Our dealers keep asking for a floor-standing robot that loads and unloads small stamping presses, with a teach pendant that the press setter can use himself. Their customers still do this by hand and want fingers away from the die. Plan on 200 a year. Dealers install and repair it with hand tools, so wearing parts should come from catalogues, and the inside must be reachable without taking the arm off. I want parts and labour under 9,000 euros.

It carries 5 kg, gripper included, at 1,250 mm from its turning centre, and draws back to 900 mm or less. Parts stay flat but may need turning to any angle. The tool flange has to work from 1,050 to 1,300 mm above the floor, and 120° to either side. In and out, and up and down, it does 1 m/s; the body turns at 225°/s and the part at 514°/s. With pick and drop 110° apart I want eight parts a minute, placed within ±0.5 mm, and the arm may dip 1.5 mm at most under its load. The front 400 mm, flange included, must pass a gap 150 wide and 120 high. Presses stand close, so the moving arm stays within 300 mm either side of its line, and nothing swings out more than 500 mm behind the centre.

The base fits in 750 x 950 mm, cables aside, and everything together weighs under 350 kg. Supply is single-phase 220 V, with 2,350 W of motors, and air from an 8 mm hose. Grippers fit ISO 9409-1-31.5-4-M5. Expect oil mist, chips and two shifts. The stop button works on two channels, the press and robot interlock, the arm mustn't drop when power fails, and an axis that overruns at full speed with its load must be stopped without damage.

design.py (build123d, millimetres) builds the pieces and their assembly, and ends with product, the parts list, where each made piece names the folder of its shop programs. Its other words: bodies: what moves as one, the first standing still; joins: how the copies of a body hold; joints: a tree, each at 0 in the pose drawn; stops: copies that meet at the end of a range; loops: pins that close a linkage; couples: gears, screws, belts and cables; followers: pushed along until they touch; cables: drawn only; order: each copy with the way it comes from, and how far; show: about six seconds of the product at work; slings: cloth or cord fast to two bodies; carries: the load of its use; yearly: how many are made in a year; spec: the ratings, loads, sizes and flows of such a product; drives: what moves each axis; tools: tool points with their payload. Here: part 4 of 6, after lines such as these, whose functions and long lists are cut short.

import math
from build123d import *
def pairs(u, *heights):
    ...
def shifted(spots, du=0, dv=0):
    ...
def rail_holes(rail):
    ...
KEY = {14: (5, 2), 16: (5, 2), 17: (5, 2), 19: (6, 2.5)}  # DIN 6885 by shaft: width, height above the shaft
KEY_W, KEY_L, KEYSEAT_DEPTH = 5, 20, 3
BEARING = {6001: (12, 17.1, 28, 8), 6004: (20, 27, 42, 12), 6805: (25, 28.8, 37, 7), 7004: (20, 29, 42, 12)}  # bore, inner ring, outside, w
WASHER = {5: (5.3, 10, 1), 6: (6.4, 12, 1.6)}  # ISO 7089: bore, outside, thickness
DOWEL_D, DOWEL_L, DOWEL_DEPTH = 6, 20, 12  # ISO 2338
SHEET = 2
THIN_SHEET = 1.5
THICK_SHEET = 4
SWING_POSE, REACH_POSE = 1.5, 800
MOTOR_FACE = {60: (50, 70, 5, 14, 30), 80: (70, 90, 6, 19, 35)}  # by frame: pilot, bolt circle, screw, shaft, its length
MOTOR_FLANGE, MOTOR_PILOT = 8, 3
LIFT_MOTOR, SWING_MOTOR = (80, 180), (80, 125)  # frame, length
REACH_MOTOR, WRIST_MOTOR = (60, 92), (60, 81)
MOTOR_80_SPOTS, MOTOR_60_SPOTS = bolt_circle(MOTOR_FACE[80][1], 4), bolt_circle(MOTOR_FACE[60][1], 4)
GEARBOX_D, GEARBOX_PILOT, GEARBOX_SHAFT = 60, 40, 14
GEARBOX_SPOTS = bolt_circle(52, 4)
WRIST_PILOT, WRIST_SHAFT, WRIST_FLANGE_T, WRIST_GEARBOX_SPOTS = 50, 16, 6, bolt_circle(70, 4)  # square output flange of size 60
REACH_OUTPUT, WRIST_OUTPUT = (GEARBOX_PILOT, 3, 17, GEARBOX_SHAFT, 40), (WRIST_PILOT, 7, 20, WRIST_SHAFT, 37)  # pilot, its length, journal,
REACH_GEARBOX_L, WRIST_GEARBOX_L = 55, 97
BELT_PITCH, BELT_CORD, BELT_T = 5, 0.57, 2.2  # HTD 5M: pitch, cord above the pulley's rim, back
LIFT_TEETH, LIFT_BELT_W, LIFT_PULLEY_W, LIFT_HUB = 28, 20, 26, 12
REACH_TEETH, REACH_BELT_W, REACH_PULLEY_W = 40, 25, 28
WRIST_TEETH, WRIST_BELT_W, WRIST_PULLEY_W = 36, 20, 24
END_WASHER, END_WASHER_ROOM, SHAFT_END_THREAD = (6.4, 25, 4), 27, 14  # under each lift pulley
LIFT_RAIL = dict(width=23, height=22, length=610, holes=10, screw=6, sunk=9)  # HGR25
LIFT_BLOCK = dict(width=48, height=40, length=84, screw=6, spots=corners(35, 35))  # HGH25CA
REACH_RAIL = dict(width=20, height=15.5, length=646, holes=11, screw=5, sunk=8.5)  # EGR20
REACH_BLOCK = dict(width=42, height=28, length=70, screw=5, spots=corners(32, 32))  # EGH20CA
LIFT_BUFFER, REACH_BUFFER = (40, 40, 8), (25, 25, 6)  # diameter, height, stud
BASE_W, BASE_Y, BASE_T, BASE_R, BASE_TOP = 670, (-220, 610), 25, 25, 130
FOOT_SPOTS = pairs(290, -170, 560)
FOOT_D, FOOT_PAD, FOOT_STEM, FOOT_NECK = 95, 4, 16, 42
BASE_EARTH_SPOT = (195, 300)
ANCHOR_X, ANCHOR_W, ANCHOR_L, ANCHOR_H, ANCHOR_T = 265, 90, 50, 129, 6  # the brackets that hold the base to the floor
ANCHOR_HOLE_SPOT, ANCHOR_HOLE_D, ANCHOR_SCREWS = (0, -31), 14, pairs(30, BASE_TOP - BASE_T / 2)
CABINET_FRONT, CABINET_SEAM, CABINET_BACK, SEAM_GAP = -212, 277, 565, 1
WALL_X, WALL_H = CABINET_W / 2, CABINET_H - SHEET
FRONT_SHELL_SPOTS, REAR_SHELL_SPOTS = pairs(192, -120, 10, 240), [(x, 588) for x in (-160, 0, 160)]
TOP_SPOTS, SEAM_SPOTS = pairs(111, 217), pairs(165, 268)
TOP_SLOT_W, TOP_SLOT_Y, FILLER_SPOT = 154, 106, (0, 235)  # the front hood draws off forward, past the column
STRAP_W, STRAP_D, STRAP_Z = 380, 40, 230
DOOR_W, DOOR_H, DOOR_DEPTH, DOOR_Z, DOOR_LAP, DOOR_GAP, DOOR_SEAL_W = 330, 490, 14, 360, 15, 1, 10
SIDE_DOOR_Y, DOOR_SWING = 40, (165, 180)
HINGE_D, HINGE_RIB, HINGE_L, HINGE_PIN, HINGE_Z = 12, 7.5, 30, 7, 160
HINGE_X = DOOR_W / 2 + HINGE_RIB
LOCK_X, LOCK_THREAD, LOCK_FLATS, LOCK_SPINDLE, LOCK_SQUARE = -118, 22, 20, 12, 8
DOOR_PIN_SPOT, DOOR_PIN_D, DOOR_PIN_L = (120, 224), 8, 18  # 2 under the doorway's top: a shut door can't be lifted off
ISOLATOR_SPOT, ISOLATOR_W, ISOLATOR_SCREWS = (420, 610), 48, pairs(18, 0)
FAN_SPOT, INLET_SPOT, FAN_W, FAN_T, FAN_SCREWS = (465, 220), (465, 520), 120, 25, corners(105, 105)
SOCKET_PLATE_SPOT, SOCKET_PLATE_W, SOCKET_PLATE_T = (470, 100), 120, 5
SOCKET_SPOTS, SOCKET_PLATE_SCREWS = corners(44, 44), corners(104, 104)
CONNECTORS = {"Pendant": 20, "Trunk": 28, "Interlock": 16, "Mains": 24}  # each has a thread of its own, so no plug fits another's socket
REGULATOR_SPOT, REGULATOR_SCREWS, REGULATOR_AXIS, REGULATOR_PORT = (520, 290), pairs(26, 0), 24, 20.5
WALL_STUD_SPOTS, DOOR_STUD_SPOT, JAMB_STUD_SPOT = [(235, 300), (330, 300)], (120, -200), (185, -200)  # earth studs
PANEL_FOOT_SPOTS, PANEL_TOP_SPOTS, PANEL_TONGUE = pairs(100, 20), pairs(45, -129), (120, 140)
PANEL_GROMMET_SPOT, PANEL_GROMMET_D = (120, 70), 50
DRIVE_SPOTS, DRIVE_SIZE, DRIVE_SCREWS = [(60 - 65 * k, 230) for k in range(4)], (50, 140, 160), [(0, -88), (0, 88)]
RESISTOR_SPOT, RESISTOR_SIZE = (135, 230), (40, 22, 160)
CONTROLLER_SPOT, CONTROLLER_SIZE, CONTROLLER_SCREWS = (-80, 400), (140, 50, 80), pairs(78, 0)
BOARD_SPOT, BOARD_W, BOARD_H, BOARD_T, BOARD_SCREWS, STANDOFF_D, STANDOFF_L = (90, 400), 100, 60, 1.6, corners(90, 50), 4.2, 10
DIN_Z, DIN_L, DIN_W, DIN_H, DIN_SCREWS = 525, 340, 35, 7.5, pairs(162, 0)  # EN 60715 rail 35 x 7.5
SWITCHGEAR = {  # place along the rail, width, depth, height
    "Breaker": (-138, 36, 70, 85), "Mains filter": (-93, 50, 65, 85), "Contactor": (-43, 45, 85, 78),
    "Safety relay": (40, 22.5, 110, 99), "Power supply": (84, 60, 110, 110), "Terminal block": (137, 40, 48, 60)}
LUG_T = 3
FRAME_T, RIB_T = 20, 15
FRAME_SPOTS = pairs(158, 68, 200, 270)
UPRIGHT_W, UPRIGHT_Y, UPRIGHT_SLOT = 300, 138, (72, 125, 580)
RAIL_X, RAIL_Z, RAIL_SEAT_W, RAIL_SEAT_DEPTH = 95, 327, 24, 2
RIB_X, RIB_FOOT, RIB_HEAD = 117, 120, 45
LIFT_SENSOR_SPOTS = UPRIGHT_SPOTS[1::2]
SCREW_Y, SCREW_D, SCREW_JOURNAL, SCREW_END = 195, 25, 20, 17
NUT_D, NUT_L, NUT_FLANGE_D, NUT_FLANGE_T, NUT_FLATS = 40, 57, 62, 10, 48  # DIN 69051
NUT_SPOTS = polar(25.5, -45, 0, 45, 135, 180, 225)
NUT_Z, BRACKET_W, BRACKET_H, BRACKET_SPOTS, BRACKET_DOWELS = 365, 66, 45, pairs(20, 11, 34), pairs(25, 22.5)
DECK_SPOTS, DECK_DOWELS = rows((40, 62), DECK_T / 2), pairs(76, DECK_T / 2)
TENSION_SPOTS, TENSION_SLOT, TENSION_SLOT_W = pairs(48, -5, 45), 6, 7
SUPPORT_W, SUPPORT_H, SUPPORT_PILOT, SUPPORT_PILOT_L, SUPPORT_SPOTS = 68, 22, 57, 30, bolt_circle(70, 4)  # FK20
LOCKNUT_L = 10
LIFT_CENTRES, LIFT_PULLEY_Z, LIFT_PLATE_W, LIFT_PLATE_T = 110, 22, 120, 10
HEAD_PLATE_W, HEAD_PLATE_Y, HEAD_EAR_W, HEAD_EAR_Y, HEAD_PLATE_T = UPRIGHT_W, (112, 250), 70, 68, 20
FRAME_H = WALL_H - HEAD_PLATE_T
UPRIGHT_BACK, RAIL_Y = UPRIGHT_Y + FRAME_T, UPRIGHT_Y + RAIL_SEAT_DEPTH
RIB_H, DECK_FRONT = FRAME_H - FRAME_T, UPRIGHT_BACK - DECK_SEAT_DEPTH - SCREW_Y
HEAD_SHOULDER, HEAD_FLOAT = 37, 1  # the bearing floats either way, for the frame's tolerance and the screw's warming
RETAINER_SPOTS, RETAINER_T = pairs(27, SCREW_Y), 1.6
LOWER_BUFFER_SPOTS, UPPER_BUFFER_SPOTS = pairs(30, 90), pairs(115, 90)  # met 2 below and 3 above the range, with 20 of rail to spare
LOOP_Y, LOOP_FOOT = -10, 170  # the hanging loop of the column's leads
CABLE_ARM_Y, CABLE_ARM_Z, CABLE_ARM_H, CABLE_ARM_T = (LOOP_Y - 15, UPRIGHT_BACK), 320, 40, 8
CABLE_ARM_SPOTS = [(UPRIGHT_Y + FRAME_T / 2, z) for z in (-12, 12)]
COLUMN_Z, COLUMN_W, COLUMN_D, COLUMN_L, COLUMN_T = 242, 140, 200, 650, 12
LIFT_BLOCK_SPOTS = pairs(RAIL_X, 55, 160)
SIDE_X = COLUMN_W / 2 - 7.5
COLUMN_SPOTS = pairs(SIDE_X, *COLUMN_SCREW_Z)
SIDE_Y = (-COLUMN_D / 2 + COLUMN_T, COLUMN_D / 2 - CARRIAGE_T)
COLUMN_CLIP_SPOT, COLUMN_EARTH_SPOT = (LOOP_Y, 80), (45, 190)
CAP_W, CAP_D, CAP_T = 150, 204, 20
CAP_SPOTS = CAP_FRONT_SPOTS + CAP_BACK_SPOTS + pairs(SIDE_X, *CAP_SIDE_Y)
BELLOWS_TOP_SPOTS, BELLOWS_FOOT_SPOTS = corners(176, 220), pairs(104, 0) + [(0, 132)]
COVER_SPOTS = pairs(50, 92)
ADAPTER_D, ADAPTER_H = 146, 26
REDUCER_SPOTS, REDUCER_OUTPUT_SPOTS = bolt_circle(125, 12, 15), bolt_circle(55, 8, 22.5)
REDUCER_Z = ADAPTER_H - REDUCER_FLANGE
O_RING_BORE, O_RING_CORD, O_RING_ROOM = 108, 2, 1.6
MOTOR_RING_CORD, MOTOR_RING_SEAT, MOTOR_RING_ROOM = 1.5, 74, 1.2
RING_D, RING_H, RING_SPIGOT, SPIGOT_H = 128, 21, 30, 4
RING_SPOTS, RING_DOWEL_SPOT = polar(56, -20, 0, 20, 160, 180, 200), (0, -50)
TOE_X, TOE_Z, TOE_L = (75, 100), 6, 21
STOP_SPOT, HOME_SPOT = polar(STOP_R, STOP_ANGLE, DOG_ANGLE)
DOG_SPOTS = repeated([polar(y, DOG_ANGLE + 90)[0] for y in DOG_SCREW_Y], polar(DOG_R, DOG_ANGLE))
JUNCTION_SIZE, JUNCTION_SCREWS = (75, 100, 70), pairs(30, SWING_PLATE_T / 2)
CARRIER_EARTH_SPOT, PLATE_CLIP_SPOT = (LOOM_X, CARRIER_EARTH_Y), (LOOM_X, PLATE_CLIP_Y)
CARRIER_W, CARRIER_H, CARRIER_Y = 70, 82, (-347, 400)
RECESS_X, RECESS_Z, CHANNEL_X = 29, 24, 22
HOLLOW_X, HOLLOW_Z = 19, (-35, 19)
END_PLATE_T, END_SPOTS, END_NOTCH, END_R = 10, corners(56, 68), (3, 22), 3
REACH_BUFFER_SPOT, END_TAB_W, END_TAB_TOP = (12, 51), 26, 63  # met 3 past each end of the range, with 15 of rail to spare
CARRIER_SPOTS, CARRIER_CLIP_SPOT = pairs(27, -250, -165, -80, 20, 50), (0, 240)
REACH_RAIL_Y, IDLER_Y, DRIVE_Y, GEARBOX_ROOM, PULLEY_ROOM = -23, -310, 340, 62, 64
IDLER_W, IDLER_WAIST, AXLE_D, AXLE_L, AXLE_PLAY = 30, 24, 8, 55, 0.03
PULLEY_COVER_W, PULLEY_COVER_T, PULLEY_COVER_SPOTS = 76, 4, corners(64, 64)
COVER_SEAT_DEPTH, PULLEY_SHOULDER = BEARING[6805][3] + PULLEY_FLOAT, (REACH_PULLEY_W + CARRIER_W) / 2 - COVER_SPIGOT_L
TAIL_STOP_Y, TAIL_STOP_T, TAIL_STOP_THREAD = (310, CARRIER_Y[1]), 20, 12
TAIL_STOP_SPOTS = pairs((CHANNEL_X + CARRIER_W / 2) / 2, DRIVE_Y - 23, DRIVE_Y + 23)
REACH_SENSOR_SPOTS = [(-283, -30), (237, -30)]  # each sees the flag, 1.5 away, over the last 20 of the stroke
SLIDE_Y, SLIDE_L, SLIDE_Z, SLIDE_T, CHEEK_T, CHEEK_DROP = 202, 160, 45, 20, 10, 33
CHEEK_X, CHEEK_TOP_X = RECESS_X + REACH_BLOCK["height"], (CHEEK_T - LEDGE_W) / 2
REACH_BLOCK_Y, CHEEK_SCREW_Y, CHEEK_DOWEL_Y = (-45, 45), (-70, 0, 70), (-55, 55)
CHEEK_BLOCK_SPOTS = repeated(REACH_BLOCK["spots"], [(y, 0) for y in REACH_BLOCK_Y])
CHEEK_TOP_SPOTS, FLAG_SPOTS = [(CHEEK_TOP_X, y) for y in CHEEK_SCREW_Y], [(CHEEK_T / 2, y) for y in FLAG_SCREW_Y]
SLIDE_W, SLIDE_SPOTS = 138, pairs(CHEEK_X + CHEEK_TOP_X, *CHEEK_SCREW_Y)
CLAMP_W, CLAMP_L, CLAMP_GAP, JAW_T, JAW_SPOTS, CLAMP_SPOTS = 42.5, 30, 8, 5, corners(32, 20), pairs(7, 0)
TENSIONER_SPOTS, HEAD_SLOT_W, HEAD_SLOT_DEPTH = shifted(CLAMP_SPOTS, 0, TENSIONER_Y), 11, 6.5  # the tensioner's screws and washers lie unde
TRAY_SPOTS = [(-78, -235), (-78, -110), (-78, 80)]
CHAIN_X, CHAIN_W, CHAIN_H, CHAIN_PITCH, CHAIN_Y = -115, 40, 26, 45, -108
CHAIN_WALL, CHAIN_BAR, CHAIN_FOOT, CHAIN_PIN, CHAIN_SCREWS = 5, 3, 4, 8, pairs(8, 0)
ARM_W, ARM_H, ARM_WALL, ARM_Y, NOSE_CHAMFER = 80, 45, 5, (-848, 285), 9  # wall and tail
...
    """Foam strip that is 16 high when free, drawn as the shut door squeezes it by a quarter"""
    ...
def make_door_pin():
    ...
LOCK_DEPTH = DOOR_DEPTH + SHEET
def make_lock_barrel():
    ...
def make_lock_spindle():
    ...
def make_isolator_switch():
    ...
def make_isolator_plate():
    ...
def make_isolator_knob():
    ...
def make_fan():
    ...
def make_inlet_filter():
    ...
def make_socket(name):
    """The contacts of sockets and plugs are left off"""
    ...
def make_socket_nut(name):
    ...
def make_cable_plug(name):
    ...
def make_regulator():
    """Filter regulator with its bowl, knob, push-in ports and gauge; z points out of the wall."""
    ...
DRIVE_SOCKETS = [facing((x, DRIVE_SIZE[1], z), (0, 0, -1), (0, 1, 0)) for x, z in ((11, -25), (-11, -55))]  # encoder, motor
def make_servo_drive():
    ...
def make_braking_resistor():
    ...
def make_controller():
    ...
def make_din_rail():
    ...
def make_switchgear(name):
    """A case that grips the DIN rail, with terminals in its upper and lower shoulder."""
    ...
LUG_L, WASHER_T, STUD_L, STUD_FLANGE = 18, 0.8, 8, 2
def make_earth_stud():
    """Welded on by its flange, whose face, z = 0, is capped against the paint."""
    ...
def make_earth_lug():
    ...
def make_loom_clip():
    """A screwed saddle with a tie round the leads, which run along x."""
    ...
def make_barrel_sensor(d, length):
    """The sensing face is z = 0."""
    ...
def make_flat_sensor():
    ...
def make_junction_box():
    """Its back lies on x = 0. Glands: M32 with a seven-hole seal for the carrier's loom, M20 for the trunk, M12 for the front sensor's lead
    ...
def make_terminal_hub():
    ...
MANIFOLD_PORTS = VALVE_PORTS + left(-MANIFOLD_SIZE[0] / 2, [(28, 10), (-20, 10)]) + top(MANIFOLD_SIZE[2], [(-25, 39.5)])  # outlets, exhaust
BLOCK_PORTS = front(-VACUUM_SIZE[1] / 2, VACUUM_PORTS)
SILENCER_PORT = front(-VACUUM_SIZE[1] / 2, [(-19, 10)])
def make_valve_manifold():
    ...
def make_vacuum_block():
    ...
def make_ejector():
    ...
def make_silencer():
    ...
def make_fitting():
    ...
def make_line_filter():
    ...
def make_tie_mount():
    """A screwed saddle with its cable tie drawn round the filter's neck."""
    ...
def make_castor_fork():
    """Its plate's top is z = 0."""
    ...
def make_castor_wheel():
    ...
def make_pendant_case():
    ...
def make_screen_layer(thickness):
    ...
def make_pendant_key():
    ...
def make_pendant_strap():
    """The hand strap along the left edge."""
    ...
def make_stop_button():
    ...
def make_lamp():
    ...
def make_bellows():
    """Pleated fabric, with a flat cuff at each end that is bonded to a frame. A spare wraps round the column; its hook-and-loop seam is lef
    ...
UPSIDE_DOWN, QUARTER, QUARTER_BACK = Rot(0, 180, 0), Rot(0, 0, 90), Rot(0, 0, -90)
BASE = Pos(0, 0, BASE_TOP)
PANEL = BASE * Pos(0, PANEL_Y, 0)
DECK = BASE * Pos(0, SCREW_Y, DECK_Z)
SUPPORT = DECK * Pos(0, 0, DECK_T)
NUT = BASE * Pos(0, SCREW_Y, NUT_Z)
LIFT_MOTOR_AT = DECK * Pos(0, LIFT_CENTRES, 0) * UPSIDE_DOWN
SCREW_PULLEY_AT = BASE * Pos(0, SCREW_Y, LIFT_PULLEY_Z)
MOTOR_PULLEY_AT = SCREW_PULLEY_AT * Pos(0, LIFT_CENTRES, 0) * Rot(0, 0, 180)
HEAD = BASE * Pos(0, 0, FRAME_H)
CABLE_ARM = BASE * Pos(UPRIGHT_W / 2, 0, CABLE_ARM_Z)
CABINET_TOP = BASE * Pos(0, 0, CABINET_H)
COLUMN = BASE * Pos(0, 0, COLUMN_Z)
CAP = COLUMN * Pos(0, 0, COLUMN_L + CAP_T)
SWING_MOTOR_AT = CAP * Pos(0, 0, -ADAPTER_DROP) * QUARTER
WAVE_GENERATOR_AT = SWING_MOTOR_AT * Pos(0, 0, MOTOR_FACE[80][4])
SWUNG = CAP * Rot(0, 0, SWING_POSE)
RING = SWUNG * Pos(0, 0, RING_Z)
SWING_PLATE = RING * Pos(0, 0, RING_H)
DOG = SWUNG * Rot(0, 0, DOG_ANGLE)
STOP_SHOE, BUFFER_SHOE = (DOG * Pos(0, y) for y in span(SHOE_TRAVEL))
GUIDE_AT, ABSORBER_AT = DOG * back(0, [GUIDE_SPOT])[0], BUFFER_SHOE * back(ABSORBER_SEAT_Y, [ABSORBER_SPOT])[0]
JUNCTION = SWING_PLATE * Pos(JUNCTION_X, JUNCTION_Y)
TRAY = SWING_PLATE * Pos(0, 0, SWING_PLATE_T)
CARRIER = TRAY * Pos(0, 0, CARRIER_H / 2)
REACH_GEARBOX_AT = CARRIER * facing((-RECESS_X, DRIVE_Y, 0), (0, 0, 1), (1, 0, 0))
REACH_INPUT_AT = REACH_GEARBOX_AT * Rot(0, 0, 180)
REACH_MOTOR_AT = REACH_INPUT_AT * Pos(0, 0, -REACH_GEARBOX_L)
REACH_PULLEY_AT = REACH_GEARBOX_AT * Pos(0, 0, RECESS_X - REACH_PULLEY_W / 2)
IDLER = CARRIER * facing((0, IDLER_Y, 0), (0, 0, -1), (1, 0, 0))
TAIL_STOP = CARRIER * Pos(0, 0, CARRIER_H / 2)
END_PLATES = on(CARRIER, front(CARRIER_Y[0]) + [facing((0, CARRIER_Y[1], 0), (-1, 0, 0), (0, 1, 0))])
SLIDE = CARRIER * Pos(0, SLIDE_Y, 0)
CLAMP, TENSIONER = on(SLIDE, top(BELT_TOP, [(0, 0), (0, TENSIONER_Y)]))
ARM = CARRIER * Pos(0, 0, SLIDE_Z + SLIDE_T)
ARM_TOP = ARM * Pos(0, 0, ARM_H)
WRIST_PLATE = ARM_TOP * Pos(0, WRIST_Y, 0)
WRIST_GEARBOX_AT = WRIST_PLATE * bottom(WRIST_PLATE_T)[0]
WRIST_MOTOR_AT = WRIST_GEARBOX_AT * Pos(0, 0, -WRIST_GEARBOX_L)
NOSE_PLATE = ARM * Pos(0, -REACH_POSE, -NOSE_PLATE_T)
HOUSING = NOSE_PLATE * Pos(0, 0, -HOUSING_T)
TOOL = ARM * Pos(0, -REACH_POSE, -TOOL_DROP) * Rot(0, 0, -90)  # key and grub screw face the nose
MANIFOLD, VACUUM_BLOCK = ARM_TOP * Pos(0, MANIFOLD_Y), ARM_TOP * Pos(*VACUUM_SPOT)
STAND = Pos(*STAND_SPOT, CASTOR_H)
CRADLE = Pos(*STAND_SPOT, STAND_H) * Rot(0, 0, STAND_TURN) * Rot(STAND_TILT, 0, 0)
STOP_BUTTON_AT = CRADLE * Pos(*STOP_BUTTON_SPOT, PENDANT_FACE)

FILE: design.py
ISOLATOR = BASE * left(-WALL_X, [ISOLATOR_SPOT])[0]
SOCKET_PLATE, REGULATOR = on(BASE, right(WALL_X, [SOCKET_PLATE_SPOT, REGULATOR_SPOT]))
SOCKETS = dict(zip(CONNECTORS, on(SOCKET_PLATE, top(SOCKET_PLATE_T, SOCKET_SPOTS))))
SOCKET_NUTS = dict(zip(CONNECTORS, on(SOCKET_PLATE, bottom(0, SOCKET_SPOTS))))
BOARD = PANEL * back(STANDOFF_L - SHEET, [BOARD_SPOT])[0]
DOORS = on(BASE, right(WALL_X, [(SIDE_DOOR_Y, DOOR_Z)]) + [facing((0, CABINET_BACK, DOOR_Z), (-1, 0, 0), (0, 1, 0))])
HINGES = on(DOORS, [Pos(HINGE_X, z, HINGE_RIB) * Rot(-90, 0, 0) for z in (-HINGE_Z, HINGE_Z)])
LOCKS = on(DOORS, top(DOOR_DEPTH, [(LOCK_X, 0)]))
LINKS = [CARRIER * Pos(CHAIN_X, *pin) * Rot(heading, 0, 0) for pin, heading in zip(CHAIN_PINS, chain_headings()[1:])]
LIFT_RAILS = [BASE * facing((x, RAIL_Y, z), (0, 0, 1), (0, -1, 0)) for x, z in pairs(RAIL_X, RAIL_Z)]
REACH_RAILS = on(CARRIER, left(-RECESS_X, [(REACH_RAIL_Y, 0)]) + right(RECESS_X, [(REACH_RAIL_Y, 0)]))
CHEEKS = [SLIDE * Rot(0, 0, angle) * Pos(CHEEK_X, 0, 0) for angle in (180, 0)]
WRIST_PULLEYS = [ARM * Pos(0, WRIST_Y, WRIST_PULLEY_Z), TOOL * Pos(0, 0, SPINDLE_PULLEY_Z)]
DRIVES = [PANEL * Pos(x, 0, z) for x, z in DRIVE_SPOTS]  # lift, swing, reach, flange
EJECTORS = on(VACUUM_BLOCK, top(VACUUM_SIZE[2], [(x, 2) for x in EJECTOR_X]))
EJECTOR_PORTS = on(EJECTORS, top(EJECTOR_SIZE[2]))
LIFT_PLUGS, SWING_PLUGS = on(LIFT_MOTOR_AT, motor_sockets(*LIFT_MOTOR, 3)), on(SWING_MOTOR_AT, motor_sockets(*SWING_MOTOR, leads=-1))
REACH_PLUGS, WRIST_PLUGS = on(REACH_MOTOR_AT, motor_sockets(*REACH_MOTOR)), on(WRIST_MOTOR_AT, motor_sockets(*WRIST_MOTOR))
ENCODER_PLUGS, POWER_PLUGS = zip(LIFT_PLUGS, SWING_PLUGS, REACH_PLUGS, WRIST_PLUGS, *(on(drive, DRIVE_SOCKETS) for drive in DRIVES))
LIFT_SENSOR_L, HOME_SENSOR_L, SENSOR_GAP = 70, 45, 1
HOME_SENSOR_AT = CAP * Pos(*HOME_SPOT, TOE_Z - SENSOR_GAP)
COLUMN_CLIP, COLUMN_EARTH = on(COLUMN, right(SIDE_X + COLUMN_T / 2, [COLUMN_CLIP_SPOT, COLUMN_EARTH_SPOT]))
EARTH_SCREWS = [BASE * Pos(*BASE_EARTH_SPOT) * QUARTER, COLUMN_EARTH * QUARTER_BACK,
                TRAY * Pos(*CARRIER_EARTH_SPOT) * QUARTER_BACK, ARM_TOP * Pos(*ARM_EARTH_SPOT) * QUARTER]
EARTH_STUDS = [stud * Pos(0, 0, STUD_FLANGE) for door, spot in zip(DOORS, WALL_STUD_SPOTS) for stud in (  # wall, jamb and door of each hood
    BASE * left(WALL_X - SHEET, [spot])[0] * QUARTER,
    *on(on(door, bottom(-SHEET, [JAMB_STUD_SPOT]) + bottom(DOOR_DEPTH - SHEET, [DOOR_STUD_SPOT])), [QUARTER_BACK]))]
EARTH_POINTS = EARTH_SCREWS + EARTH_STUDS
CLIPS = [COLUMN_CLIP * QUARTER, CABLE_ARM * right(CABLE_ARM_T, [(LOOP_Y, 0)])[0] * QUARTER,
         TRAY * Pos(*PLATE_CLIP_SPOT) * QUARTER, *on(CARRIER, bottom(-CARRIER_H / 2, [CARRIER_CLIP_SPOT])), *on(SWING_PLATE, EDGE_CLIP_PLACES)]
IDLER_BEARINGS = on(IDLER, top(-IDLER_W / 2) + bottom(IDLER_W / 2))
SPINDLE_BEARINGS = on(HOUSING, top(0) + bottom(HOUSING_H))
DOWEL_SEATS = (on(BASE, top(FRAME_H, HEAD_DOWELS)) + on(DECK, front(DECK_FRONT, DECK_DOWELS)) + on(NUT, front(BRACKET_FACE, BRACKET_DOWELS))
               + on(RING, top(RING_H, [RING_DOWEL_SPOT])) + on(CHEEKS[1], CHEEK_DOWEL_PLACES) + on(SLIDE, top(SLIDE_Z + SLIDE_T, ARM_DOWELS)))

PLACES = {
    "Levelling foot": top(0, FOOT_SPOTS),
    "Foot pad": top(0, FOOT_SPOTS),
    "Foot nut": bottom(BASE_TOP - BASE_T, FOOT_SPOTS),
    "Floor bracket": [Pos(x, y, 0) * Rot(0, 0, angle) for y, angle in zip(BASE_Y, (0, 180)) for x in (-ANCHOR_X, ANCHOR_X)],
    "Rib": on(BASE, top(FRAME_T, pairs(RIB_X, UPRIGHT_BACK))),
    "Dowel": on(DOWEL_SEATS, top(-DOWEL_DEPTH)),
    "End washer": on(SCREW_PULLEY_AT, bottom(0)) + on(MOTOR_PULLEY_AT, bottom(MOTOR_SHAFT_END)) + on(GUIDE_AT, GUIDE_ENDS),
    "Retaining washer": on(HEAD, bottom(0, RETAINER_SPOTS)),
    "Lift rail": LIFT_RAILS,
    "Lift block": [COLUMN * facing((x, RAIL_Y, z), (0, 0, 1), (0, -1, 0)) for x, z in LIFT_BLOCK_SPOTS],
    "Buffer": on(BASE, top(0, LOWER_BUFFER_SPOTS)) + on(HEAD, bottom(0, UPPER_BUFFER_SPOTS)),
    "Reach buffer": on(END_PLATES[0], bottom(0, [REACH_BUFFER_SPOT])) + on(TAIL_STOP, TAIL_BUFFER_PLACES),
    "Tension washer": on(SUPPORT, top(0, TENSION_SPOTS)),
    "Lift sensor": on(BASE, front(COLUMN_D / 2 + SENSOR_GAP, LIFT_SENSOR_SPOTS)),
    "Thin nut": on(BASE, front(UPRIGHT_Y, LIFT_SENSOR_SPOTS)) + on(ARM, bottom(HOOD_H - SHEET, [LAMP_SPOT])),
    "Column side": on(COLUMN, top(0, pairs(SIDE_X, 0))),
    "Seam strap": on(BASE, [Pos(0, CABINET_SEAM, WALL_H - THICK_SHEET)]
                     + [Pos(side * (WALL_X - SHEET), CABINET_SEAM, STRAP_Z) * Rot(0, -90 * side, 0) for side in (-1, 1)]),
    "Clinch nut": on(PANEL, front(-SHEET, PANEL_NUT_SPOTS)) + on(BASE, bottom(WALL_H, BELLOWS_FOOT_SPOTS[:2]) + left(WALL_X - SHEET, REAR_WALL_SPOTS)),
    "Door": DOORS,
    "Door seal": DOORS,
    "Door pin": on(DOORS, bottom(DOOR_DEPTH - SHEET, [DOOR_PIN_SPOT])),
    "Hinge pin": HINGES,
    "Hinge socket": HINGES,
    "Lock barrel": LOCKS,
    "Lock spindle": LOCKS,
    "Lock nut": on(LOCKS, bottom(-SHEET)),
    "Lock tongue": on(LOCKS, top(-LOCK_DEPTH - THICK_SHEET)),
    "Loom clip": CLIPS,
    "Earth stud": EARTH_STUDS,
    "Earth nut": on(EARTH_STUDS, top(2 * WASHER_T)),
    "Earth washer": EARTH_POINTS,
    "Earth lug": on(EARTH_POINTS, top(WASHER_T)),
    "Servo drive": DRIVES,
    "Contactor": [PANEL * Pos(SWITCHGEAR["Contactor"][0] + k * (SWITCHGEAR["Contactor"][1] + 2), 0, DIN_Z) for k in range(2)],
    "Standoff": on(BOARD, top(-STANDOFF_L, BOARD_SCREWS)),
    "Encoder plug": ENCODER_PLUGS,
    "Power plug": POWER_PLUGS,
    "End plate": END_PLATES,
    "Reach rail": REACH_RAILS,
    "Reach block": on(SLIDE, [place for y in REACH_BLOCK_Y for place in left(-RECESS_X, [(y, 0)]) + right(RECESS_X, [(y, 0)])]),
    "Reach sensor": on(CARRIER, right(CARRIER_W / 2, REACH_SENSOR_SPOTS)),
    "Idler inner ring": IDLER_BEARINGS,
    "Idler outer ring": IDLER_BEARINGS,
    "Idler spacer": on(IDLER, bottom(-IDLER_W / 2) + top(IDLER_W / 2)),
    "Cheek": CHEEKS,
    "Belt jaw": on([CLAMP, TENSIONER], top(-BELT_T - JAW_T)),
    "Tensioner washer": on(SLIDE, top(SLIDE_Z + SLIDE_T - HEAD_SLOT_DEPTH, TENSIONER_SPOTS)),
    "Chain link": LINKS[:-1],
    "Wrist pulley": WRIST_PULLEYS,
    "Wrist plate washer": on(WRIST_PLATE, top(WRIST_PLATE_T, WRIST_PLATE_SPOTS)),
    "Spindle inner ring": SPINDLE_BEARINGS,
    "Spindle outer ring": SPINDLE_BEARINGS,
    "Ejector": EJECTORS,
    "Fitting": on(MANIFOLD, MANIFOLD_PORTS) + on(VACUUM_BLOCK, BLOCK_PORTS) + EJECTOR_PORTS,
    "Line filter": [ARM_TOP * front(y, [(x, LINE_H)])[0] for x, y in FILTER_SPOTS],
    "Tie mount": on(ARM_TOP, top(0, shifted(MOUNT_SCREW_SPOTS, MOUNT_SCREW))),
    "Castor fork": on(STAND, CASTOR_PLACES),
    "Castor wheel": on(on(STAND, CASTOR_PLACES), front(0, [(CASTOR_TRAIL, CASTOR_WHEEL / 2 - CASTOR_H)])),
    "Pendant key": on(CRADLE, top(PENDANT_FACE - 1, KEY_SPOTS)),
}


def set_screw(pulleys, shaft, z):
    return "ISO4026", 5, 6, on(pulleys, right(shaft / 2 + KEY[shaft][1] + 6, [(0, z)]))


def rail_screws(rails, rail):
    return on(rails, top(rail["height"] - rail["sunk"], [(x, 0) for x in rail_holes(rail)]))


# Every screw and locknut of a drive or a moving link goes in with medium threadlocker, but for the earth screws
SCREWS = {  # standard, size, length, places
    "Floor bracket screw": ("ISO4762", 8, 20, on(PLACES["Floor bracket"], front(-ANCHOR_T, ANCHOR_SCREWS))),
    "Frame screw": ("ISO4762", 10, 40, on(BASE, top(FRAME_T, FRAME_SPOTS))),
    "Frame foot screw": ("ISO4762", 8, 25, on(BASE, bottom(sunk(8), FRAME_FOOT_SPOTS))),
    "Rib screw": ("ISO4762", 8, 25, on(BASE, front(UPRIGHT_Y + sunk(8), RIB_SPOTS))),
    "Lift rail screw": ("ISO4762", 6, 25, rail_screws(LIFT_RAILS, LIFT_RAIL)),
    "Lift block screw": ("ISO4762", 6, 20, on(COLUMN, front(SIDE_Y[1] + sunk(6), CARRIAGE_BLOCK_SPOTS))),
    "Carriage screw": ("ISO4762", 6, 25, on(COLUMN, back(COLUMN_D / 2 - sunk(6), COLUMN_SPOTS))),
    "Column screw": ("ISO4762", 6, 16, on(COLUMN, front(sunk(6) - COLUMN_D / 2, COLUMN_SPOTS))),
    "Bracket screw": ("ISO4762", 8, 35, on(COLUMN, front(SIDE_Y[1], CARRIAGE_BRACKET_SPOTS))),
    "Nut flange screw": ("ISO4762", 6, 25, on(NUT, bottom(-NUT_FLANGE_T, NUT_SPOTS))),
    "Support screw": ("ISO4762", 6, 35, on(SUPPORT, top(SUPPORT_H, SUPPORT_SPOTS))),
    "Deck screw": ("ISO4762", 8, 35, on(BASE, front(UPRIGHT_Y, UPRIGHT_DECK_SPOTS))),
    "Tension screw": ("ISO4762", 6, 30, on(SUPPORT, top(WASHER[6][2], TENSION_SPOTS))),
    "Lift motor screw": ("ISO4762", 6, 18, on(LIFT_MOTOR_AT, bottom(-MOTOR_FLANGE, MOTOR_80_SPOTS))),
    "Screw pulley grub": set_screw(SCREW_PULLEY_AT, SCREW_END, LIFT_PULLEY_W / 2),
    "Motor pulley grub": set_screw(MOTOR_PULLEY_AT, MOTOR_FACE[80][3], set_screw_z(LIFT_PULLEY_W, LIFT_HUB)),
    "Pulley end screw": ("ISO4762", 6, 16, on(PLACES["End washer"][:2], top(END_WASHER[2]))),
    "Head plate screw": ("ISO4762", 8, 25, on(HEAD, top(HEAD_PLATE_T - sunk(8), HEAD_FRAME_SPOTS))),
    "Retaining screw": ("ISO4762", 6, 16, on(HEAD, bottom(-RETAINER_T, RETAINER_SPOTS))),
    "Cable arm screw": ("ISO4762", 6, 16, on(CABLE_ARM, right(CABLE_ARM_T, CABLE_ARM_SPOTS))),
    "Clip screw": ("ISO7380", 4, 8, on(CLIPS, top(LUG_T))),
    "Shell screw": ("ISO7380", 6, 12, on(BASE, top(SHEET, FRONT_SHELL_SPOTS + REAR_SHELL_SPOTS))),
    "Top screw": ("ISO7380", 6, 12, on(CABINET_TOP, top(0, TOP_SPOTS))),
    "Seam screw": ("ISO7380", 4, 6, on(CABINET_TOP, top(0, SEAM_SPOTS)) + on(BASE, WALL_SEAM_PLACES)),
    "Lock screw": ("ISO7380", 6, 10, on(LOCKS, bottom(-LOCK_DEPTH - THICK_SHEET))),
    "Isolator screw": ("ISO4762", 4, 20, on(ISOLATOR, top(10, ISOLATOR_SCREWS))),
    "Fan screw": ("ISO7380", 4, 12, on(BASE, left(-WALL_X, shifted(FAN_SCREWS, *FAN_SPOT)) + right(WALL_X, shifted(FAN_SCREWS, *INLET_SPOT)))),
    "Socket plate screw": ("ISO7380", 4, 10, on(SOCKET_PLATE, top(SOCKET_PLATE_T, SOCKET_PLATE_SCREWS))),
    "Regulator screw": ("ISO7380", 4, 8, on(REGULATOR, top(LUG_T, REGULATOR_SCREWS))),
    "Earth screw": ("ISO7380", 4, 8, on(EARTH_SCREWS, top(2 * WASHER_T))),
    "Panel screw": ("ISO7380", 6, 12, on(PANEL, top(SHEET, PANEL_FOOT_SPOTS) + bottom(FRAME_H - SHEET, PANEL_TOP_SPOTS))),
    "Device screw": ("ISO7380", 4, 8, on(PANEL, back(LUG_T, PANEL_DEVICE_SCREWS))),
    "DIN rail screw": ("ISO7380", 4, 6, on(PANEL, back(1, shifted(DIN_SCREWS, 0, DIN_Z)))),
    "Board screw": ("ISO7380", 3, 6, on(BOARD, top(BOARD_T, BOARD_SCREWS))),
    "Filler screw": ("ISO7380", 4, 10, on(CABINET_TOP, top(0, [FILLER_SPOT]) + top(SHEET, BELLOWS_FOOT_SPOTS[2:]))),
    "Bellows screw": ("ISO7380", 4, 6, on(CABINET_TOP, top(SHEET, BELLOWS_FOOT_SPOTS[:2]))),
    "Cap screw": ("ISO4762", 6, 25, on(CAP, top(-sunk(6), CAP_SPOTS))),
    "Cuff screw": ("ISO7380", 4, 6, on(CAP, top(SHEET, BELLOWS_TOP_SPOTS))),
    "Cover screw": ("ISO7380", 4, 10, on(CAP, top(SHEET, COVER_SPOTS))),
    "Swing motor screw": ("ISO4762", 6, 16, on(SWING_MOTOR_AT, bottom(-MOTOR_FLANGE, MOTOR_80_SPOTS))),
    "Shaft end screw": ("ISO4762", 6, 16, on(WAVE_GENERATOR_AT, top(5))),
    "Reducer screw": ("ISO4762", 6, 40, on(CAP, top(ADAPTER_H, REDUCER_SPOTS))),
    "Output screw": ("ISO4762", 10, 25, on(RING, top(RING_H - sunk(10), REDUCER_OUTPUT_SPOTS))),
    "Swing plate screw": ("ISO4762", 8, 20, on(TRAY, top(-sunk(8), RING_SPOTS + DOG_SPOTS))),

    "Shoe rod screw": ("ISO4762", 6, 16, on(PLACES["End washer"][2:], top(END_WASHER[2]))),
    "Carrier screw": ("ISO4762", 6, 20, on(SWING_PLATE, bottom(sunk(6), CARRIER_SPOTS))),
    "End plate screw": ("ISO4762", 6, 20, on(END_PLATES, top(END_PLATE_T, END_SPOTS))),
    "Tail stop screw": ("ISO7380", 5, 30, on(TAIL_STOP, top(TAIL_STOP_T, TAIL_STOP_SPOTS))),
    "Reach rail screw": ("ISO4762", 5, 16, rail_screws(REACH_RAILS, REACH_RAIL)),
    "Reach gearbox screw": ("ISO7380", 5, 16, on(REACH_GEARBOX_AT, top(RECESS_X - HOLLOW_X, GEARBOX_SPOTS))),
    "Reach motor screw": ("ISO4762", 5, 16, on(REACH_MOTOR_AT, bottom(-MOTOR_FLANGE, MOTOR_60_SPOTS))),
    "Reach pulley grub": set_screw(REACH_PULLEY_AT, GEARBOX_SHAFT, REACH_PULLEY_W / 2),
    "Pulley cover screw": ("ISO4762", 3, 10, on(CARRIER, right(CARRIER_W / 2 + PULLEY_COVER_T, shifted(PULLEY_COVER_SPOTS, DRIVE_Y)))),
    "Sensor screw": ("ISO7380", 3, 10, on(PLACES["Reach sensor"], top(5))),
    "Flag screw": ("ISO7380", 4, 10, on(CHEEKS[1], bottom(-CHEEK_DROP - SHEET, FLAG_SPOTS))),
    "Junction screw": ("ISO4762", 4, 10, on(JUNCTION, right(LUG_T, JUNCTION_SCREWS))),
    "Tray screw": ("ISO7380", 5, 12, on(TRAY, top(THICK_SHEET, TRAY_SPOTS))),
    "Chain screw": ("ISO7380", 4, 8, on(TRAY, top(THICK_SHEET + CHAIN_FOOT, TRAY_CHAIN_SPOTS))
                    + on(ARM, top(CHAIN_END_Z + CHAIN_FOOT, shifted(CHAIN_SCREWS, CHAIN_X, CHAIN_END_Y)))),
    "Cheek screw": ("ISO4762", 5, 10, on(CHEEKS, right(CHEEK_T - sunk(5), CHEEK_BLOCK_SPOTS))),
    "Slide screw": ("ISO4762", 5, 25, on(SLIDE, top(SLIDE_Z + SLIDE_T - sunk(5), SLIDE_SPOTS + CLAMP_SPOTS))),
    "Jaw screw": ("ISO4762", 4, 14, on([CLAMP, TENSIONER], top(CLAMP_H - sunk(4), JAW_SPOTS))),
    "Jack screw": ("ISO4762", 5, 50, on(TENSIONER, back(CLAMP_L / 2, JACK_SPOT))),  # draws against the belt's pull
    "Tensioner screw": ("ISO4762", 5, 25, on(PLACES["Tensioner washer"], top(WASHER[5][2]))),
    "Arm screw": ("ISO4762", 6, 20, on(ARM, top(ARM_FLOOR, shifted(ARM_SPOTS, 0, SLIDE_Y)))),
    "Wrist plate screw": ("ISO4762", 5, 16, on(PLACES["Wrist plate washer"], top(WASHER[5][2]))),
    "Wrist gearbox screw": ("ISO4762", 5, 16, on(WRIST_GEARBOX_AT, bottom(-WRIST_FLANGE_T, WRIST_GEARBOX_SPOTS))),
    "Wrist motor screw": ("ISO4762", 5, 16, on(WRIST_MOTOR_AT, bottom(-MOTOR_FLANGE, MOTOR_60_SPOTS))),
    "Wrist pulley grub": set_screw(WRIST_PULLEYS, WRIST_SHAFT, WRIST_PULLEY_W / 2),
    "Nose plate screw": ("ISO4762", 5, 10, on(NOSE_PLATE, bottom(sunk(5), NOSE_PLATE_SPOTS))),
    "Housing screw": ("ISO4762", 4, 12, on(HOUSING, bottom(sunk(4), HOUSING_SPOTS))),
    "Tool screw": ("ISO4762", 5, 10, on(TOOL, bottom(-3, TOOL_SPOTS))),  # parked loose until a tool is fitted
    "Nose screw": ("ISO7380", 3, 6, on(ARM, on(NOSE_SCREW_PLACES, top(THIN_SHEET)))),
    "Hood screw": ("ISO7380", 4, 8, on(ARM, left(-ARM_W / 2 - SHEET, HOOD_SPOTS) + right(ARM_W / 2 + SHEET, HOOD_SPOTS)
                                       + top(ARM_H + SHEET, HOOD_FLANGE_SPOTS))),
    "Angle screw": ("ISO7380", 4, 10, on(ARM, left(-ARM_W / 2 - THICK_SHEET, shifted(CHAIN_BRACKET_SPOTS, CHAIN_END_Y)))),
    "Hub screw": ("ISO7380", 4, 8, on(ARM_TOP, top(LUG_T, shifted(HUB_SCREWS, *HUB_SPOT)))),
    "Manifold screw": ("ISO4762", 4, 25, on(MANIFOLD, top(MANIFOLD_SIZE[2], MANIFOLD_SCREWS))),
    "Vacuum block screw": ("ISO4762", 4, 35, on(VACUUM_BLOCK, top(VACUUM_SIZE[2], VACUUM_SCREWS))),
    "Mount screw": ("ISO7380", 3, 8, on(ARM_TOP, top(LUG_T, MOUNT_SCREW_SPOTS))),
    "Castor screw": ("ISO7380", 6, 10, on(PLACES["Castor fork"], bottom(-CASTOR_PLATE_T, CASTOR_SPOTS))),
}
PLACES.update({name: row[3] for name, row in SCREWS.items()})


def placed(name, piece=None):
    piece = piece or make_screw(*SCREWS[name][:3])
    return [place * piece for place in PLACES[name]]


def on_din_rail(name):
    return PANEL * Pos(SWITCHGEAR[name][0], 0, DIN_Z)


if __name__ == "__main__":
    assembly = Compound(children=[
        Pos(0, 0, BASE_TOP - BASE_T) * make_base_plate(),  # Base plate-1
        *placed("Levelling foot", make_levelling_foot()),  # Levelling foot
        *placed("Foot pad", make_foot_pad()),  # Foot pad
        *placed("Foot nut", make_nut(FOOT_STEM, 24, 14.8)),  # Foot nut
        *placed("Floor bracket", make_floor_bracket()),  # Floor bracket
        BASE * make_frame_foot(),  # Frame foot-1
        BASE * Pos(0, UPRIGHT_Y, 0) * make_upright(),  # Upright-1
        *placed("Rib", make_rib()),  # Rib
        HEAD * make_head_plate(),  # Head plate-1
        CABLE_ARM * make_cable_arm(),  # Cable arm-1
        *placed("Loom clip", make_loom_clip()),  # Loom clip
        *placed("Lift rail", make_rail(LIFT_RAIL)),  # Lift rail
        *placed("Lift block", make_guide_block(LIFT_RAIL, LIFT_BLOCK)),  # Lift block
        *placed("Buffer", make_buffer(*LIFT_BUFFER)),  # Buffer
        *placed("Lift sensor", make_barrel_sensor(12, LIFT_SENSOR_L)),  # Lift sensor
        *placed("Thin nut", make_nut(12, 17, 4)),  # Thin nut
        *placed("Dowel", make_dowel(DOWEL_D, DOWEL_L)),  # Dowel
        DECK * make_screw_deck(),  # Screw deck-1
        SUPPORT * make_support_housing(),  # Support housing-1
        SUPPORT * make_support_race(),  # Support race-1
        SUPPORT * bottom(-SUPPORT_PILOT_L)[0] * make_locknut(SCREW_JOURNAL, 32, LOCKNUT_L),  # Screw locknut-1
        SUPPORT * Pos(0, 0, SUPPORT_H) * make_ball_screw(),  # Ball screw-1
        SCREW_PULLEY_AT * right(SCREW_END / 2 - KEYSEAT_DEPTH, [(0, LIFT_PULLEY_W / 2)])[0] * make_key(),  # Key-1
        NUT * make_ball_nut(),  # Ball nut-1
        HEAD * Pos(0, SCREW_Y, HEAD_FLOAT) * make_inner_ring(6004),  # Head inner ring-1
        HEAD * Pos(0, SCREW_Y, HEAD_FLOAT) * make_outer_ring(6004),  # Head outer ring-1
        *placed("Retaining washer", make_ring(6.4, 18, RETAINER_T)),  # Retaining washer
        DECK * Pos(0, 0, -LIFT_PLATE_T) * make_lift_motor_plate(),  # Lift motor plate-1
        *placed("Tension washer", make_ring(*WASHER[6])),  # Tension washer
        LIFT_MOTOR_AT * make_stator(*LIFT_MOTOR, 3),  # Lift stator-1
        LIFT_MOTOR_AT * make_rotor(*LIFT_MOTOR),  # Lift rotor-1
        MOTOR_PULLEY_AT * make_motor_pulley(),  # Motor pulley-1
        SCREW_PULLEY_AT * make_pulley(LIFT_TEETH, LIFT_PULLEY_W, SCREW_END),  # Screw pulley-1
        *placed("End washer", make_ring(*END_WASHER)),  # End washer
        SCREW_PULLEY_AT * Pos(0, 0, LIFT_PULLEY_W / 2) * make_belt(LIFT_TEETH, LIFT_CENTRES, LIFT_BELT_W),  # Lift belt-1
        NUT * make_nut_bracket(),  # Nut bracket-1
        COLUMN * Pos(0, SIDE_Y[1], 0) * make_carriage(),  # Carriage-1
        *placed("Column side", make_column_side()),  # Column side
        COLUMN * Pos(0, -COLUMN_D / 2, 0) * make_column_front(),  # Column front-1
        CAP * Pos(0, 0, -CAP_T) * make_column_cap(),  # Column cap-1
        CABINET_TOP * make_lower_bellows_frame(),  # Lower bellows frame-1
        CABINET_TOP * Pos(0, 0, SHEET) * make_bellows(),  # Bellows-1
        CAP * Pos(0, 0, -THICK_SHEET) * make_upper_bellows_frame(),  # Upper bellows frame-1
        CAP * make_cap_cover(),  # Cap cover-1
        CAP * Pos(*STOP_SPOT) * make_stop_post(),  # Stop post-1
        HOME_SENSOR_AT * make_barrel_sensor(8, HOME_SENSOR_L),  # Home sensor-1
        CAP * Pos(*HOME_SPOT) * make_nut(8, 13, 4),  # Home sensor nut-1
        CAP * make_swing_adapter(),  # Swing adapter-1
        SWING_MOTOR_AT * make_stator(*SWING_MOTOR, leads=-1),  # Swing stator-1
        SWING_MOTOR_AT * make_rotor(*SWING_MOTOR),  # Swing rotor-1
        WAVE_GENERATOR_AT * make_wave_generator(),  # Wave generator-1
        CAP * Pos(0, 0, REDUCER_Z - O_RING_ROOM / 2) * make_o_ring(O_RING_BORE, O_RING_CORD),  # O-ring-1
        SWING_MOTOR_AT * Pos(0, 0, MOTOR_RING_ROOM / 2) * make_o_ring(MOTOR_FACE[80][0], MOTOR_RING_CORD),  # Motor O-ring-1
        CAP * Pos(0, 0, REDUCER_Z) * make_reducer_case(),  # Circular spline-1
        SWUNG * Pos(0, 0, REDUCER_Z) * make_flexspline(),  # Flexspline-1
        RING * make_output_ring(),  # Output ring-1
        SWING_PLATE * make_swing_plate(),  # Swing plate-1
        DOG * make_stop_dog(),  # Stop dog-1
        GUIDE_AT * make_shoe_rod(),  # Shoe rod-1
        STOP_SHOE * make_stop_shoe(),  # Stop shoe-1
        BUFFER_SHOE * make_buffer_shoe(),  # Buffer shoe-1
        ABSORBER_AT * make_absorber_body(),  # Swing buffer-1
        ABSORBER_AT * make_absorber_rod(),  # Swing buffer rod-1
        JUNCTION * make_junction_box(),  # Junction box-1
        CARRIER * make_carrier_beam(),  # Carrier beam-1
        *placed("End plate", make_end_plate()),  # End plate
        *placed("Reach rail", make_rail(REACH_RAIL)),  # Reach rail
        *placed("Reach block", make_guide_block(REACH_RAIL, REACH_BLOCK)),  # Reach block
        *placed("Reach sensor", make_flat_sensor()),  # Reach sensor
        TAIL_STOP * make_tail_stop(),  # Tail stop-1
        *placed("Reach buffer", make_buffer(*REACH_BUFFER)),  # Reach buffer
        REACH_MOTOR_AT * make_stator(*REACH_MOTOR),  # Reach stator-1
        REACH_MOTOR_AT * make_rotor(*REACH_MOTOR),  # Reach rotor-1
        REACH_GEARBOX_AT * make_gearbox_case(REACH_GEARBOX_L, REACH_OUTPUT),  # Reach gearbox-1
        REACH_INPUT_AT * make_gearbox_input(REACH_GEARBOX_L),  # Reach sun-1
        REACH_GEARBOX_AT * make_gearbox_output(REACH_GEARBOX_L, REACH_OUTPUT),  # Reach output shaft-1
        REACH_PULLEY_AT * make_reach_pulley(),  # Reach pulley-1
        REACH_PULLEY_AT * Pos(0, 0, PULLEY_SHOULDER) * make_inner_ring(6805),  # Pulley inner ring-1
        REACH_PULLEY_AT * Pos(0, 0, PULLEY_SHOULDER) * make_outer_ring(6805),  # Pulley outer ring-1
        CARRIER * right(CARRIER_W / 2, [(DRIVE_Y, 0)])[0] * make_pulley_cover(),  # Pulley cover-1
        IDLER * Pos(0, 0, -IDLER_W / 2) * make_idler(),  # Idler-1
        *placed("Idler inner ring", make_inner_ring(6001)),  # Idler inner ring
        *placed("Idler outer ring", make_outer_ring(6001)),  # Idler outer ring
        *placed("Idler spacer", make_idler_spacer()),  # Idler spacer
        IDLER * Pos(0, 0, -AXLE_L / 2) * make_idler_axle(),  # Idler axle-1
        IDLER * make_belt(REACH_TEETH, DRIVE_Y - IDLER_Y, REACH_BELT_W),  # Reach belt-1
        CLAMP * make_belt_clamp(),  # Belt clamp-1
        TENSIONER * make_belt_tensioner(),  # Belt tensioner-1
        *placed("Belt jaw", make_belt_jaw()),  # Belt jaw
        *placed("Cheek", make_cheek()),  # Cheek
        CHEEKS[1] * make_sensor_flag(),  # Sensor flag-1
        SLIDE * Pos(0, 0, SLIDE_Z) * make_slide_plate(),  # Slide plate-1
        *placed("Tensioner washer", make_ring(*WASHER[5])),  # Tensioner washer
        TRAY * make_chain_tray(),  # Chain tray-1
        CARRIER * Pos(CHAIN_X, *CHAIN_PINS[0]) * Rot(0, 0, 180) * make_chain_run(),  # Chain run-1
        *placed("Chain link", make_chain_link()),  # Chain link
        LINKS[-1] * make_chain_end(),  # Chain end-1
        ARM * Pos(-ARM_W / 2, CHAIN_END_Y, 0) * make_chain_bracket(),  # Chain bracket-1
        ARM * make_arm_beam(),  # Arm beam-1
        ARM * Pos(0, ARM_Y[0], 0) * make_nose_cover(),  # Nose cover-1
        NOSE_PLATE * make_nose_plate(),  # Nose plate-1
        HOUSING * make_spindle_housing(),  # Spindle housing-1
        *placed("Spindle inner ring", make_inner_ring(7004)),  # Spindle inner ring
        *placed("Spindle outer ring", make_outer_ring(7004)),  # Spindle outer ring
        HOUSING * Pos(0, 0, BEARING[7004][3]) * make_spindle_spacer(),  # Spindle spacer-1
        TOOL * make_spindle(),  # Spindle-1
        HOUSING * Pos(0, 0, HOUSING_H) * make_locknut(BEARING[7004][0], SPINDLE_NUT_D, SPINDLE_NUT_L),  # Spindle locknut-1
        TOOL * right(WRIST_SHAFT / 2 - KEYSEAT_DEPTH, [(0, SPINDLE_KEY_Z)])[0] * make_key(),  # Key-2
        *placed("Wrist pulley", make_wrist_pulley()),  # Wrist pulley
        ARM * Pos(0, -REACH_POSE, WRIST_PULLEY_Z + WRIST_PULLEY_W / 2) * make_belt(WRIST_TEETH, REACH_POSE + WRIST_Y, WRIST_BELT_W),  # Wrist belt-1
        WRIST_PLATE * make_wrist_motor_plate(),  # Wrist motor plate-1
        *placed("Wrist plate washer", make_ring(*WASHER[5])),  # Wrist plate washer
        WRIST_GEARBOX_AT * make_gearbox_case(WRIST_GEARBOX_L, WRIST_OUTPUT, WRIST_FLANGE_T),  # Wrist gearbox-1
        WRIST_GEARBOX_AT * make_gearbox_input(WRIST_GEARBOX_L),  # Wrist sun-1
        WRIST_GEARBOX_AT * make_gearbox_output(WRIST_GEARBOX_L, WRIST_OUTPUT),  # Wrist output shaft-1
        WRIST_MOTOR_AT * make_stator(*WRIST_MOTOR),  # Wrist stator-1
        WRIST_MOTOR_AT * make_rotor(*WRIST_MOTOR),  # Wrist rotor-1
        ARM * make_tail_hood(),  # Tail hood-1
        ARM * left(-ARM_W / 2 - SHEET, [HOOD_GROMMET_SPOT])[0] * make_grommet(HOOD_GROMMET_D, SHEET),  # Hood grommet-1
        ARM * Pos(*LAMP_SPOT, HOOD_H) * make_lamp(),  # Signal lamp-1
        ARM_TOP * Pos(*HUB_SPOT) * make_terminal_hub(),  # Terminal hub-1
        MANIFOLD * make_valve_manifold(),  # Valve manifold-1
        VACUUM_BLOCK * make_vacuum_block(),  # Vacuum block-1
        *placed("Ejector", make_ejector()),  # Ejector
        VACUUM_BLOCK * SILENCER_PORT[0] * make_silencer(),  # Silencer-1
        *placed("Fitting", make_fitting()),  # Fitting
        *placed("Line filter", make_line_filter()),  # Line filter
        *placed("Tie mount", make_tie_mount()),  # Tie mount
        BASE * make_front_shell(),  # Front shell-1
        BASE * Pos(0, 0, WALL_H) * make_front_top(),  # Front top-1
        BASE * Pos(0, 0, WALL_H) * make_top_filler(),  # Top filler-1
        BASE * make_rear_shell(),  # Rear shell-1
        BASE * Pos(0, CABINET_SEAM, WALL_H) * make_rear_top(),  # Rear top-1
        *placed("Seam strap", make_seam_strap()),  # Seam strap
        *placed("Clinch nut", make_clinch_nut()),  # Clinch nut
        *placed("Door", make_door()),  # Door
        *placed("Door seal", make_door_seal()),  # Door seal
        *placed("Door pin", make_door_pin()),  # Door pin
        *placed("Hinge pin", make_hinge_pin()),  # Hinge pin
        *placed("Hinge socket", make_hinge_socket()),  # Hinge socket
        *placed("Lock barrel", make_lock_barrel()),  # Lock barrel
        *placed("Lock spindle", make_lock_spindle()),  # Lock spindle
        *placed("Lock nut", make_nut(LOCK_THREAD, 27, 5)),  # Lock nut
        *placed("Lock tongue", make_lock_tongue()),  # Lock tongue
        ISOLATOR * make_isolator_switch(),  # Isolator switch-1
        ISOLATOR * make_isolator_plate(),  # Isolator plate-1
        ISOLATOR * make_isolator_knob(),  # Isolator knob-1
        BASE * right(SHEET - WALL_X, [FAN_SPOT])[0] * make_fan(),  # Fan-1
        BASE * left(WALL_X - SHEET, [INLET_SPOT])[0] * make_inlet_filter(),  # Inlet filter-1

        *placed("Earth washer", make_ring(4.3, 8, WASHER_T)),  # Earth washer
        *placed("Earth lug", make_earth_lug()),  # Earth lug
        *placed("Earth stud", make_earth_stud()),  # Earth stud
        *placed("Earth nut", make_nut(4, 7, 3.2)),  # Earth nut
        SOCKET_PLATE * make_socket_plate(),  # Socket plate-1
        SOCKETS["Pendant"] * make_socket("Pendant"),  # Pendant socket-1
        SOCKET_NUTS["Pendant"] * make_socket_nut("Pendant"),  # Pendant socket nut-1
        SOCKETS["Pendant"] * make_cable_plug("Pendant"),  # Pendant plug-1
        SOCKETS["Trunk"] * make_socket("Trunk"),  # Trunk socket-1
        SOCKET_NUTS["Trunk"] * make_socket_nut("Trunk"),  # Trunk socket nut-1
        SOCKETS["Trunk"] * make_cable_plug("Trunk"),  # Trunk plug-1
        SOCKETS["Interlock"] * make_socket("Interlock"),  # Interlock socket-1
        SOCKET_NUTS["Interlock"] * make_socket_nut("Interlock"),  # Interlock socket nut-1
        SOCKETS["Interlock"] * make_cable_plug("Interlock"),  # Interlock plug-1
        SOCKETS["Mains"] * make_socket("Mains"),  # Mains socket-1
        SOCKET_NUTS["Mains"] * make_socket_nut("Mains"),  # Mains socket nut-1
        SOCKETS["Mains"] * make_cable_plug("Mains"),  # Mains plug-1
        REGULATOR * make_regulator(),  # Air regulator-1
        *placed("Encoder plug", make_plug("Encoder")),  # Encoder plug
        *placed("Power plug", make_plug("Power")),  # Power plug
        LIFT_PLUGS[2] * make_plug("Brake"),  # Brake plug-1
        PANEL * make_panel(),  # Panel-1
        PANEL * back(0, [PANEL_GROMMET_SPOT])[0] * make_grommet(PANEL_GROMMET_D, SHEET),  # Panel grommet-1
        *placed("Servo drive", make_servo_drive()),  # Servo drive
        PANEL * Pos(RESISTOR_SPOT[0], 0, RESISTOR_SPOT[1]) * make_braking_resistor(),  # Braking resistor-1
        PANEL * Pos(CONTROLLER_SPOT[0], 0, CONTROLLER_SPOT[1]) * make_controller(),  # Controller-1
        BOARD * make_interface_board(),  # Interface board-1
        *placed("Standoff", make_ring(3, STANDOFF_D, STANDOFF_L)),  # Standoff
        PANEL * Pos(0, 0, DIN_Z) * make_din_rail(),  # DIN rail-1
        on_din_rail("Breaker") * make_switchgear("Breaker"),  # Breaker-1
        on_din_rail("Mains filter") * make_switchgear("Mains filter"),  # Mains filter-1
        *placed("Contactor", make_switchgear("Contactor")),  # Contactor
        on_din_rail("Safety relay") * make_switchgear("Safety relay"),  # Safety relay-1
        on_din_rail("Power supply") * make_switchgear("Power supply"),  # Power supply-1
        on_din_rail("Terminal block") * make_switchgear("Terminal block"),  # Terminal block-1
        STAND * make_stand_foot(),  # Stand foot-1
        STAND * Pos(0, 0, STAND_T) * Rot(0, 0, STAND_TURN) * make_stand_post(),  # Stand post-1
        CRADLE * make_cradle(),  # Cradle-1
        *placed("Castor fork", make_castor_fork()),  # Castor fork
        *placed("Castor wheel", make_castor_wheel()),  # Castor wheel
        CRADLE * make_pendant_case(),  # Pendant case-1
        CRADLE * Pos(*SCREEN_SPOT, PENDANT_FACE - SCREEN_DEPTH) * make_screen_layer(SCREEN_BED),  # Screen bed-1
        CRADLE * Pos(*SCREEN_SPOT, PENDANT_FACE - SCREEN_DEPTH + SCREEN_BED) * make_screen_layer(SCREEN_T),  # Pendant screen-1
        *placed("Pendant key", make_pendant_key()),  # Pendant key
        CRADLE * make_pendant_strap(),  # Pendant strap-1
        STOP_BUTTON_AT * make_ring(16, 34, 4),  # Stop collar-1
        STOP_BUTTON_AT * make_stop_button(),  # Stop button-1
        *placed("Floor bracket screw"),  # Floor bracket screw
        *placed("Frame screw"),  # Frame screw
        *placed("Frame foot screw"),  # Frame foot screw
        *placed("Rib screw"),  # Rib screw
        *placed("Lift rail screw"),  # Lift rail screw
        *placed("Lift block screw"),  # Lift block screw
        *placed("Carriage screw"),  # Carriage screw
        *placed("Column screw"),  # Column screw
        *placed("Bracket screw"),  # Bracket screw
        *placed("Nut flange screw"),  # Nut flange screw
        *placed("Support screw"),  # Support screw
        *placed("Deck screw"),  # Deck screw
        *placed("Tension screw"),  # Tension screw
        *placed("Lift motor screw"),  # Lift motor screw
        *placed("Screw pulley grub"),  # Screw pulley grub
        *placed("Motor pulley grub"),  # Motor pulley grub
        *placed("Pulley end screw"),  # Pulley end screw
        *placed("Head plate screw"),  # Head plate screw
        *placed("Retaining screw"),  # Retaining screw
        *placed("Cable arm screw"),  # Cable arm screw
        *placed("Clip screw"),  # Clip screw
        *placed("Shell screw"),  # Shell screw
        *placed("Top screw"),  # Top screw
        *placed("Seam screw"),  # Seam screw
        *placed("Lock screw"),  # Lock screw
        *placed("Isolator screw"),  # Isolator screw
        *placed("Fan screw"),  # Fan screw
        *placed("Socket plate screw"),  # Socket plate screw
        *placed("Regulator screw"),  # Regulator screw
        *placed("Earth screw"),  # Earth screw
        *placed("Panel screw"),  # Panel screw
        *placed("Device screw"),  # Device screw
        *placed("DIN rail screw"),  # DIN rail screw
        *placed("Board screw"),  # Board screw
        *placed("Filler screw"),  # Filler screw
        *placed("Bellows screw"),  # Bellows screw
        *placed("Cap screw"),  # Cap screw
        *placed("Cuff screw"),  # Cuff screw
        *placed("Cover screw"),  # Cover screw
        *placed("Swing motor screw"),  # Swing motor screw
        *placed("Shaft end screw"),  # Shaft end screw
